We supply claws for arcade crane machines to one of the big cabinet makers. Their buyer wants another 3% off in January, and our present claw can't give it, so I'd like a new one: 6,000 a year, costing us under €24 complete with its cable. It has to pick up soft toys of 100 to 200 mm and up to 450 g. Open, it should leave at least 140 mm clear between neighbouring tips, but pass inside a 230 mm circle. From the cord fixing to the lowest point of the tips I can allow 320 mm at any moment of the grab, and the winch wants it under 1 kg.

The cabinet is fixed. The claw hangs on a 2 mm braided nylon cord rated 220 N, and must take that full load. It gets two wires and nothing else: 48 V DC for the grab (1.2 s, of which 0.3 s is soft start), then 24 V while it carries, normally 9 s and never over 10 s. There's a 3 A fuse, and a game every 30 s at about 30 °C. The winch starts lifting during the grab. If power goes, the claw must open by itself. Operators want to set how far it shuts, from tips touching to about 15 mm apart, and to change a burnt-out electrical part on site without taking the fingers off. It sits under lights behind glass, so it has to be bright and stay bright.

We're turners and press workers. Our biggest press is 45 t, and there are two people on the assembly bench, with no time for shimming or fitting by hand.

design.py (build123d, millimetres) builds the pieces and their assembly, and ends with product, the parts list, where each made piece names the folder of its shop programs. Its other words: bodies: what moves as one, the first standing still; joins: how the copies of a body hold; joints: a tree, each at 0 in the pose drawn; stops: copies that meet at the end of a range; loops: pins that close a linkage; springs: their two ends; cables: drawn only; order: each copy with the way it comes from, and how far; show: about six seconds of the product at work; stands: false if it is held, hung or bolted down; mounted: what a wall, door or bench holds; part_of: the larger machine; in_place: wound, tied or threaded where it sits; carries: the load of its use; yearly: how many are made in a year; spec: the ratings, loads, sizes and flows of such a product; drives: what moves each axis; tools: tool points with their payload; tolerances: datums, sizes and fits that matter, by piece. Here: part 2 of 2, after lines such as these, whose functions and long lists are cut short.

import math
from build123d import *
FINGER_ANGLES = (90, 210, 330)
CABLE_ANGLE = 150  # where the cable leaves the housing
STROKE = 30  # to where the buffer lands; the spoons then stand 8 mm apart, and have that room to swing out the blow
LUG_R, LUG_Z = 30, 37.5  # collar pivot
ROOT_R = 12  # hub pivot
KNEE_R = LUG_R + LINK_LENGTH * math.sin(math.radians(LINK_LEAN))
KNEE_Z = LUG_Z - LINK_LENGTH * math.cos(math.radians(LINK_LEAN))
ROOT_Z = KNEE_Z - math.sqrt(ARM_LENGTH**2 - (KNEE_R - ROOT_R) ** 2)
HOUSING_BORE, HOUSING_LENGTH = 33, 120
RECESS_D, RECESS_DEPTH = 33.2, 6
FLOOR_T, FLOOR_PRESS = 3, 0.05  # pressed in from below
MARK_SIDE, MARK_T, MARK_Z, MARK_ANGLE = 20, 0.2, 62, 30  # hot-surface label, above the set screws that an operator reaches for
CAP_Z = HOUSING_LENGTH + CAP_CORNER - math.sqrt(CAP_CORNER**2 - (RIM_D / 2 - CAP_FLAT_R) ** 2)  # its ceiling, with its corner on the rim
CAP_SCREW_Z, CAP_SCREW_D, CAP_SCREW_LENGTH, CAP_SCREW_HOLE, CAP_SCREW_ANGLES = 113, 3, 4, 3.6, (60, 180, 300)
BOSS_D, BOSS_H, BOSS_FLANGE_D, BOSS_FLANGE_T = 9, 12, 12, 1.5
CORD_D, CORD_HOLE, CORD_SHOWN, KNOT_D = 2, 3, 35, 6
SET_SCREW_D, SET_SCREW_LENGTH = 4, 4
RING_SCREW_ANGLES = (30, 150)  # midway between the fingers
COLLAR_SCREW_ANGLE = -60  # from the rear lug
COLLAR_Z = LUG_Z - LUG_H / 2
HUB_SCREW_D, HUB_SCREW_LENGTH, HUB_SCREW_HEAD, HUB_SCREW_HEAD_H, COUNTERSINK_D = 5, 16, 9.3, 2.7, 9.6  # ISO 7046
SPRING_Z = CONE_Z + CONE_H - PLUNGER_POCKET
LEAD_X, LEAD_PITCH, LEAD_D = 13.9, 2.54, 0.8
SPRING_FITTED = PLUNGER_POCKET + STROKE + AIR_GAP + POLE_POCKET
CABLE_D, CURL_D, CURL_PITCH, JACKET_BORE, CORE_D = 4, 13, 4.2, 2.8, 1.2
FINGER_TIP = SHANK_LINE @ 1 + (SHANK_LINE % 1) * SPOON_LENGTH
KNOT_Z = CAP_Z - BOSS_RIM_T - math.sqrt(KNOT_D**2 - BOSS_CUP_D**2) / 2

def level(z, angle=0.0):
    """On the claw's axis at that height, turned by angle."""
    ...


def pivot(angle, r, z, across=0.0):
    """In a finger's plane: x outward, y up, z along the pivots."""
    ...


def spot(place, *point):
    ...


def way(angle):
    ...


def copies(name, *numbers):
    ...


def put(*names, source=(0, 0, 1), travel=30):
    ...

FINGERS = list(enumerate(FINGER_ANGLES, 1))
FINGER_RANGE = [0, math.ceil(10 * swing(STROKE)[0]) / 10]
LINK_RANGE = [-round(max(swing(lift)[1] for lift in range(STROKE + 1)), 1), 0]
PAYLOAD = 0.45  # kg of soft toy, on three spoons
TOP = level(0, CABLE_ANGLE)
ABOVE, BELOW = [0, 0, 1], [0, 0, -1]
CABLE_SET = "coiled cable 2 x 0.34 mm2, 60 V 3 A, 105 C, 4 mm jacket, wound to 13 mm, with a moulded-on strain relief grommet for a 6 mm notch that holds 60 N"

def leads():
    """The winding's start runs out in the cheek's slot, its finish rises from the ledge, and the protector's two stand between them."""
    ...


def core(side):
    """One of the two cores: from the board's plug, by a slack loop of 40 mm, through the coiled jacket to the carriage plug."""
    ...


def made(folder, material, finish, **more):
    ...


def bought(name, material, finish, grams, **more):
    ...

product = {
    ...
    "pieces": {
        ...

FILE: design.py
        "Cap": made("cap", "steel DC01", "chrome"),
        "Cord boss": made("cord_boss", "cold-heading steel C10C", "chrome", set=True),
        "Lock ring": made("lock_ring", "mild steel S235", "chrome"),
        "Collar": made("collar", "zinc", "chrome"),
        "Link": made("link", "steel DC01", "chrome"),
        "Finger arm": made("finger_arm", "structural steel S355", "chrome"),
        "Finger": made("finger", "structural steel S355", "chrome"),  # bright drawn wire
        "Hub": made("hub", "zinc", "chrome"),
        "Stop plate": made("stop_plate", "spring steel", "chrome"),  # hardened strip: the fingers strike it at each opening
        "Plunger": made("plunger", "free-cutting steel 11SMnPb30", "chrome"),
        "Return spring": made("return_spring", "spring steel", "steel"),
        "Bobbin": made("bobbin", "PBT-GF30 V0", "black plastic"),
        "Guide tube": made("guide_tube", "brass C260", "brass"),
        "Flux sleeve": made("flux_sleeve", "mild steel S235", "zinc steel"),
        "Yoke": made("yoke", "steel DC01", "zinc steel"),
        "Pole stopper": made("pole_stopper", "free-cutting steel 11SMnPb30", "zinc steel"),
        "Terminal board": made("terminal_board", "FR4", "green plastic"),
        "Coil retainer": made("coil_retainer", "PA6-GF30 V0", "black plastic"),
        "Guide bush": bought("wrapped composite bush 10 x 12 x 10", "mild steel strip with sintered bronze and PTFE lining", "tin-plated steel", 2.59),
        "Link rivet": bought("semi-tubular shoulder rivet 3 x 8, shoulder 4 x 4.8, round head, steel, as set", "steel", "chrome", 0.75, set=True),
        "Hub rivet": bought("semi-tubular rivet 3 x 12, round head, steel, as set", "steel", "chrome", 0.8, set=True),
        "Hub screw": bought("countersunk screw ISO 7046 M5 x 16, cross recess, with locking patch", "steel", "chrome", 2.7,
                            threads=[{"male": True, "d": HUB_SCREW_D, "pitch": 0.8, "from": [0, 0, -HUB_SCREW_HEAD_H], "to": [0, 0, -HUB_SCREW_LENGTH]}]),
        "Set screw": bought("set screw ISO 4029 M4 x 4, cup point, 45H, with locking patch", "steel", "zinc steel", 0.3,  # tightened to 1 N m
                            threads=[{"male": True, "d": SET_SCREW_D, "pitch": 0.7, "from": [0, 0, 0], "to": [0, 0, -SET_SCREW_LENGTH]}]),
        "Cap screw": {"bought": "ISO7045 M3x4", "finish": "chrome"},  # set with threadlocker
        "Board screw": {"bought": "ISO7045 M2x8"},  # set with threadlocker
        "Anti-residual washer": bought("polyurethane buffer washer 15 x 10 x 3, 90 Shore A, self-adhesive", "TPU", "black rubber", 0.35),
        "Spoon pad": bought("polyurethane rubber pad 22 x 7 x 1, 60 Shore A, non-marking, self-adhesive", "TPU", "black rubber", 0.18),
        "Hot-surface mark": bought("hot-surface warning label ISO 7010 W017, 20 mm triangle, black on yellow, laminated polyester, self-adhesive, 120 C", "PET", "yellow plastic", 0.05),
        "Winding": bought("solenoid coil winding 48 V 96 W intermittent, 24 ohm, 2000 turns of 0.38 enamelled copper wire, class F", "copper", "copper", 166),
        "Thermal protector": bought("bimetal thermal protector 130 C, normally closed, self-holding until the supply is cut, 60 V 3 A, with two leads", "PBT", "white plastic", 1),
        "Coil wrap": bought("polyester insulating tape, class F, four layers", "PET", "yellow plastic", 2.7, flexible=True),
        "Board spacer": bought("round spacer M2 x 4, bore 2.2, outside 4, nylon", "pa6", "natural white nylon", 0.04),
        "Board socket": bought("Molex MicroClasp top-entry socket 55932-0230, 2 poles, 250 V 3 A, 105 C", "PBT", "natural white nylon", 0.4),
        "Board plug": bought("Molex MicroClasp latching plug 51353-0200 with crimp contacts, 2 poles, 250 V 3 A, 105 C", "PBT", "natural white nylon", 0.3),
        "Wave washer": bought("wave spring washer for bearing 6201, 31.4 x 26.5 x 0.35, 2.7 high, 43 N at 1.5", "spring steel", "bright steel", 0.61, flexible=True),
        "Grommet": bought(CABLE_SET, "rubber", "black rubber", 0.45, flexible=True),
        "Coiled cable": bought(CABLE_SET, "rubber", "black rubber", 24),
        "Carriage plug": bought("DC supply plug, latching, 2 poles, 4.2 mm pitch, 60 V 5 A", "pa66", "natural white nylon", 1.5),
        "Cord knot": bought("stopper knot in the 2 mm braided nylon lifting cord, 220 N", "nylon cord", "white nylon", 0.1),
    },
    "bodies": {
        "frame": [],
        "plunger": ["Plunger-1", "Hub-1", "Stop plate-1", "Hub screw-1", "Anti-residual washer-1", *copies("Hub rivet", 1, 2, 3)],
        **{f"finger {n}": [f"Finger arm-{n}", f"Finger-{n}", f"Spoon pad-{n}"] for n, a in FINGERS},
        **{f"links {n}": [*copies("Link", 2 * n - 1, 2 * n), *copies("Link rivet", n, n + 3)] for n, a in FINGERS},
    },
    "joins": [
        ["Bottom plate-1", "Housing-1", "press"],
        ["Guide bush-1", "Bottom plate-1", "press"],
        ["Pole stopper-1", "Yoke-1", "press"],
        ["Cord boss-1", "Cap-1", "stake"],
        *[[f"Hub rivet-{n}", "Hub-1", "stake"] for n, a in FINGERS],
        *[[f"Link rivet-{n}", f"Link-{2 * n}", "stake"] for n, a in FINGERS],
        *[[f"Link rivet-{n + 3}", f"Link-{2 * n - 1}", "stake"] for n, a in FINGERS],
        *[[f"Finger-{n}", f"Finger arm-{n}", "weld"] for n, a in FINGERS],  # TIG, through and all round, dressed before plating
        *[[f"Spoon pad-{n}", f"Finger-{n}", "glue"] for n, a in FINGERS],  # after plating
        ["Hot-surface mark-1", "Housing-1", "glue"],
        ["Anti-residual washer-1", "Stop plate-1", "glue"],
        ["Winding-1", "Bobbin-1", "linked"],
        ["Guide tube-1", "Pole stopper-1", "glue"],  # retaining compound here and in the sleeve, so that the coil comes out as one cartridge
        ["Flux sleeve-1", "Guide tube-1", "glue"],
        ["Coil wrap-1", "Winding-1", "glue"],
        ["Thermal protector-1", "Winding-1", "glue"],  # by the winding's varnish
        ["Board socket-1", "Terminal board-1", "solder"],
        ["Board plug-1", "Board socket-1", "press"],
        ["Carriage plug-1", "Coiled cable-1", "crimp"],
    ],
    # Collar and rings can be reset with a hex key (2 mm up parts the shut tips by 12 mm more, 1.3 mm down lets them meet); here they are fixed
    "joints": [
        {"name": "grip", "type": "slide", "on": "frame", "moves": "plunger", "at": spot(level(RECESS_DEPTH), 0, 0, 0), "axis": ABOVE, "range": [0, STROKE]},
        *[{"name": f"finger {n}", "type": "hinge", "on": "plunger", "moves": f"finger {n}", "at": spot(pivot(a, ROOT_R, ROOT_Z), 0, 0, 0), "axis": way(a + 90), "range": FINGER_RANGE} for n, a in FINGERS],
        *[{"name": f"links {n}", "type": "hinge", "on": "frame", "moves": f"links {n}", "at": spot(pivot(a, LUG_R, LUG_Z), 0, 0, 0), "axis": way(a + 90), "range": LINK_RANGE} for n, a in FINGERS],
    ],
    "loops": [{"between": [f"links {n}", f"finger {n}"], "at": spot(pivot(a, KNEE_R, KNEE_Z), 0, 0, 0), "axis": way(a + 90)} for n, a in FINGERS],
    "stops": [
        {"joint": "grip", "at": 0, "between": ["Stop plate-1", "Finger arm-1"]},
        {"joint": "grip", "at": STROKE, "between": ["Anti-residual washer-1", "Bottom plate-1"]},
    ],
    "springs": [{"copy": "Return spring-1", "from": ["plunger", spot(level(SPRING_Z), 0, 0, 0)], "to": ["frame", spot(level(SPRING_Z), 0, 0, SPRING_FITTED)]}],
    # Stroke, mm                       0     6    12    15    18    24    30
    # Pull of the warm coil at 48 V  7.5  10.9  17.0  22.0  23.2  20.1  17.5 N
    # and at 24 V                    2.5   4.0   6.8  10.0  12.5  11.5  10.0 N
    # Spring and moving weight       0.7   1.1   1.4   1.6   1.7   2.0   2.4 N
    # A prize of 100 to 130 mm lies in the fingers at 16 to 30 mm of stroke, where 0.45 kg asks 5 to 8 N more at a friction of 0.5.
    # Rated (24 V) and peak (48 V) are the least pulls of that second half of the stroke
    "drives": [{"joint": "grip", "by": ["Winding-1", "Plunger-1"], "rated": 10, "peak": 17.5, "speed": 300, "brake": False}],
    "tools": [{"on": f"Finger-{n}", "at": spot(pivot(a, ROOT_R, ROOT_Z), *FINGER_TIP), "payload_kg": PAYLOAD / len(FINGERS)} for n, a in FINGERS],
    # One rail, from the cabinet's claw driver, whose 3 A fuse guards the cable: 48 V DC, 2 A for the grab (0.3 s of soft start,
    # 1.2 s in all; the winch starts to hoist within it), then 24 V, 1 A for 10 s at most. A game every 30 s is 8.4 W, and 87 C
    # in the winding. The cabinet's stop circuit and timer cut the rail, and the spring then opens the claw. Plus: carriage plug,
    # red core, socket pin 1, thermal protector, winding. Minus: winding, socket pin 2, black core. A flyback diode bridges the winding.
    "cables": [
        {"d": CORD_D, "finish": "white nylon", "through": [["frame", spot(TOP, 0, 0, z), ABOVE] for z in (KNOT_Z, CAP_Z + BOSS_H + CORD_SHOWN)]},
        *[{"d": CORE_D, "finish": colour, "through": core(side)} for side, colour in ((1, "red plastic"), (-1, "black plastic"))],
        *[{"d": LEAD_D, "finish": colour, "through": lead} for lead, colour in zip(leads(), ("red plastic", "white plastic", "white plastic", "black plastic"))],
    ],
    "order": [
        put("Housing-1"),
        {"group": "floor", "steps": [put("Bottom plate-1"), put("Guide bush-1", travel=15)]},
        put("@floor", source=BELOW, travel=20),
        put("Lock ring-2", source=BELOW, travel=60),
        *[put(f"Set screw-{n}", source=way(a), travel=10) for n, a in enumerate(RING_SCREW_ANGLES, 3)],
        {"group": "linkage", "steps": [
            put("Hub-1"),
            *[step for n, a in FINGERS for step in (
                {"group": f"finger {n}", "steps": [
                    put(f"Finger arm-{n}"), put(f"Finger-{n}", source=way(a), travel=10), put(f"Spoon pad-{n}", source=way(a + 180), travel=10)]},
                put(f"@finger {n}", source=way(a), travel=15), put(f"Hub rivet-{n}", source=way(a - 90), travel=15))],
            *[step for n, a in FINGERS for step in (
                put(f"Link-{2 * n}", source=way(a + 90), travel=10), put(f"Link-{2 * n - 1}", source=way(a - 90), travel=10), put(f"Link rivet-{n + 3}", source=way(a + 90), travel=10))],
            put("Collar-1", travel=20),
            *[put(f"Link rivet-{n}", source=way(a - 90), travel=10) for n, a in FINGERS],
            {"group": "stop", "steps": [put("Stop plate-1"), put("Anti-residual washer-1", travel=10)]},
            put("@stop", travel=10)]},
        put("@linkage", source=BELOW, travel=55),
        put("Set screw-5", source=way(FINGER_ANGLES[0] + COLLAR_SCREW_ANGLE), travel=10),
        {"put": ["Lock ring-1"], "path": [[0, 0, -COLLAR_Z - 5], [0, -80, 0]]},
        *[put(f"Set screw-{n}", source=way(a), travel=10) for n, a in enumerate(RING_SCREW_ANGLES, 1)],
        put("Plunger-1", travel=165),
        put("Hub screw-1", source=BELOW, travel=20),  # 2.5 N m, against the hub, which holds the plunger by its flats
        put("Return spring-1", travel=85),
        {"group": "coil", "steps": [
            put("Yoke-1"),
            put("Pole stopper-1", source=BELOW, travel=10),
            put("Guide tube-1", source=BELOW, travel=30),
            {"group": "wound bobbin", "steps": [
                put("Bobbin-1"), {"put": ["Winding-1"], "in_place": "wound"},
                put("Thermal protector-1", source=way(CABLE_ANGLE), travel=10), {"put": ["Coil wrap-1"], "in_place": "wound"}]},
            put("@wound bobbin", source=BELOW, travel=95),
            put("Flux sleeve-1", source=BELOW, travel=45),
            put(*copies("Board spacer", 1, 2), travel=10),
            {"group": "board", "steps": [put("Terminal board-1"), put("Board socket-1", travel=10)]},
            put("@board", travel=10),
            put(*copies("Board screw", 1, 2), travel=12)]},
        put("@coil", travel=115),
        # The plug is crimped to the cable's slack cores, and goes straight down into its socket as the grommet goes into its notch.
        {"group": "cable", "steps": [put("Coiled cable-1", "Grommet-1"), put("Carriage plug-1", travel=10)]},
        put("@cable", "Board plug-1", travel=20),
        put("Coil retainer-1", travel=25),
        put("Wave washer-1", travel=10),
        {"group": "cap", "steps": [put("Cap-1"), put("Cord boss-1", travel=10), {"put": ["Cord knot-1"], "in_place": "tied"}]},
        put("@cap", travel=20),
        *[put(f"Cap screw-{n}", source=way(CABLE_ANGLE + a), travel=10) for n, a in enumerate(CAP_SCREW_ANGLES, 1)],
        put("Hot-surface mark-1", source=way(MARK_ANGLE), travel=10),
    ],
    "show": [
        {"move": {"grip": 0}, "seconds": 0.6},
        {"move": {"grip": STROKE}, "seconds": 1},
        {"move": {"grip": STROKE}, "seconds": 1},
        {"move": {"grip": 0}, "seconds": 1},
        {"move": {"grip": STROKE}, "seconds": 1.2},
        {"move": {"grip": 0}, "seconds": 1.2},
    ],
    "carries": [{"on": copies("Finger", 1, 2, 3), "newtons": round(9.81 * PAYLOAD, 1)}],
    # The press fit alone holds the bottom plate against the wave washer and the coil's pull.
    "tolerances": {"Bottom plate": {"features": [{"at": [(HOUSING_BORE + FLOOR_PRESS) / 2, 0, FLOOR_T / 2], "size": "js7"}]}},
    "stands": False,
    "mounted": ["Cord boss-1", "Carriage plug-1"],  # the claw hangs by the knot under its boss and is free to swing
    "part_of": "arcade crane machine",
    "spec": {
        "grams": 780,
        "volts": 48,
        "work": [{"drive": "grip", "by": "motor", "out": "finger 1", "travel": FINGER_RANGE[1], "rated": 7.5}],  # the least pull of the grab
        "loads": [{"on": "Housing-1", "newtons": 220, "way": BELOW}],  # the cord's rating, through boss, cap and screws
    },
}
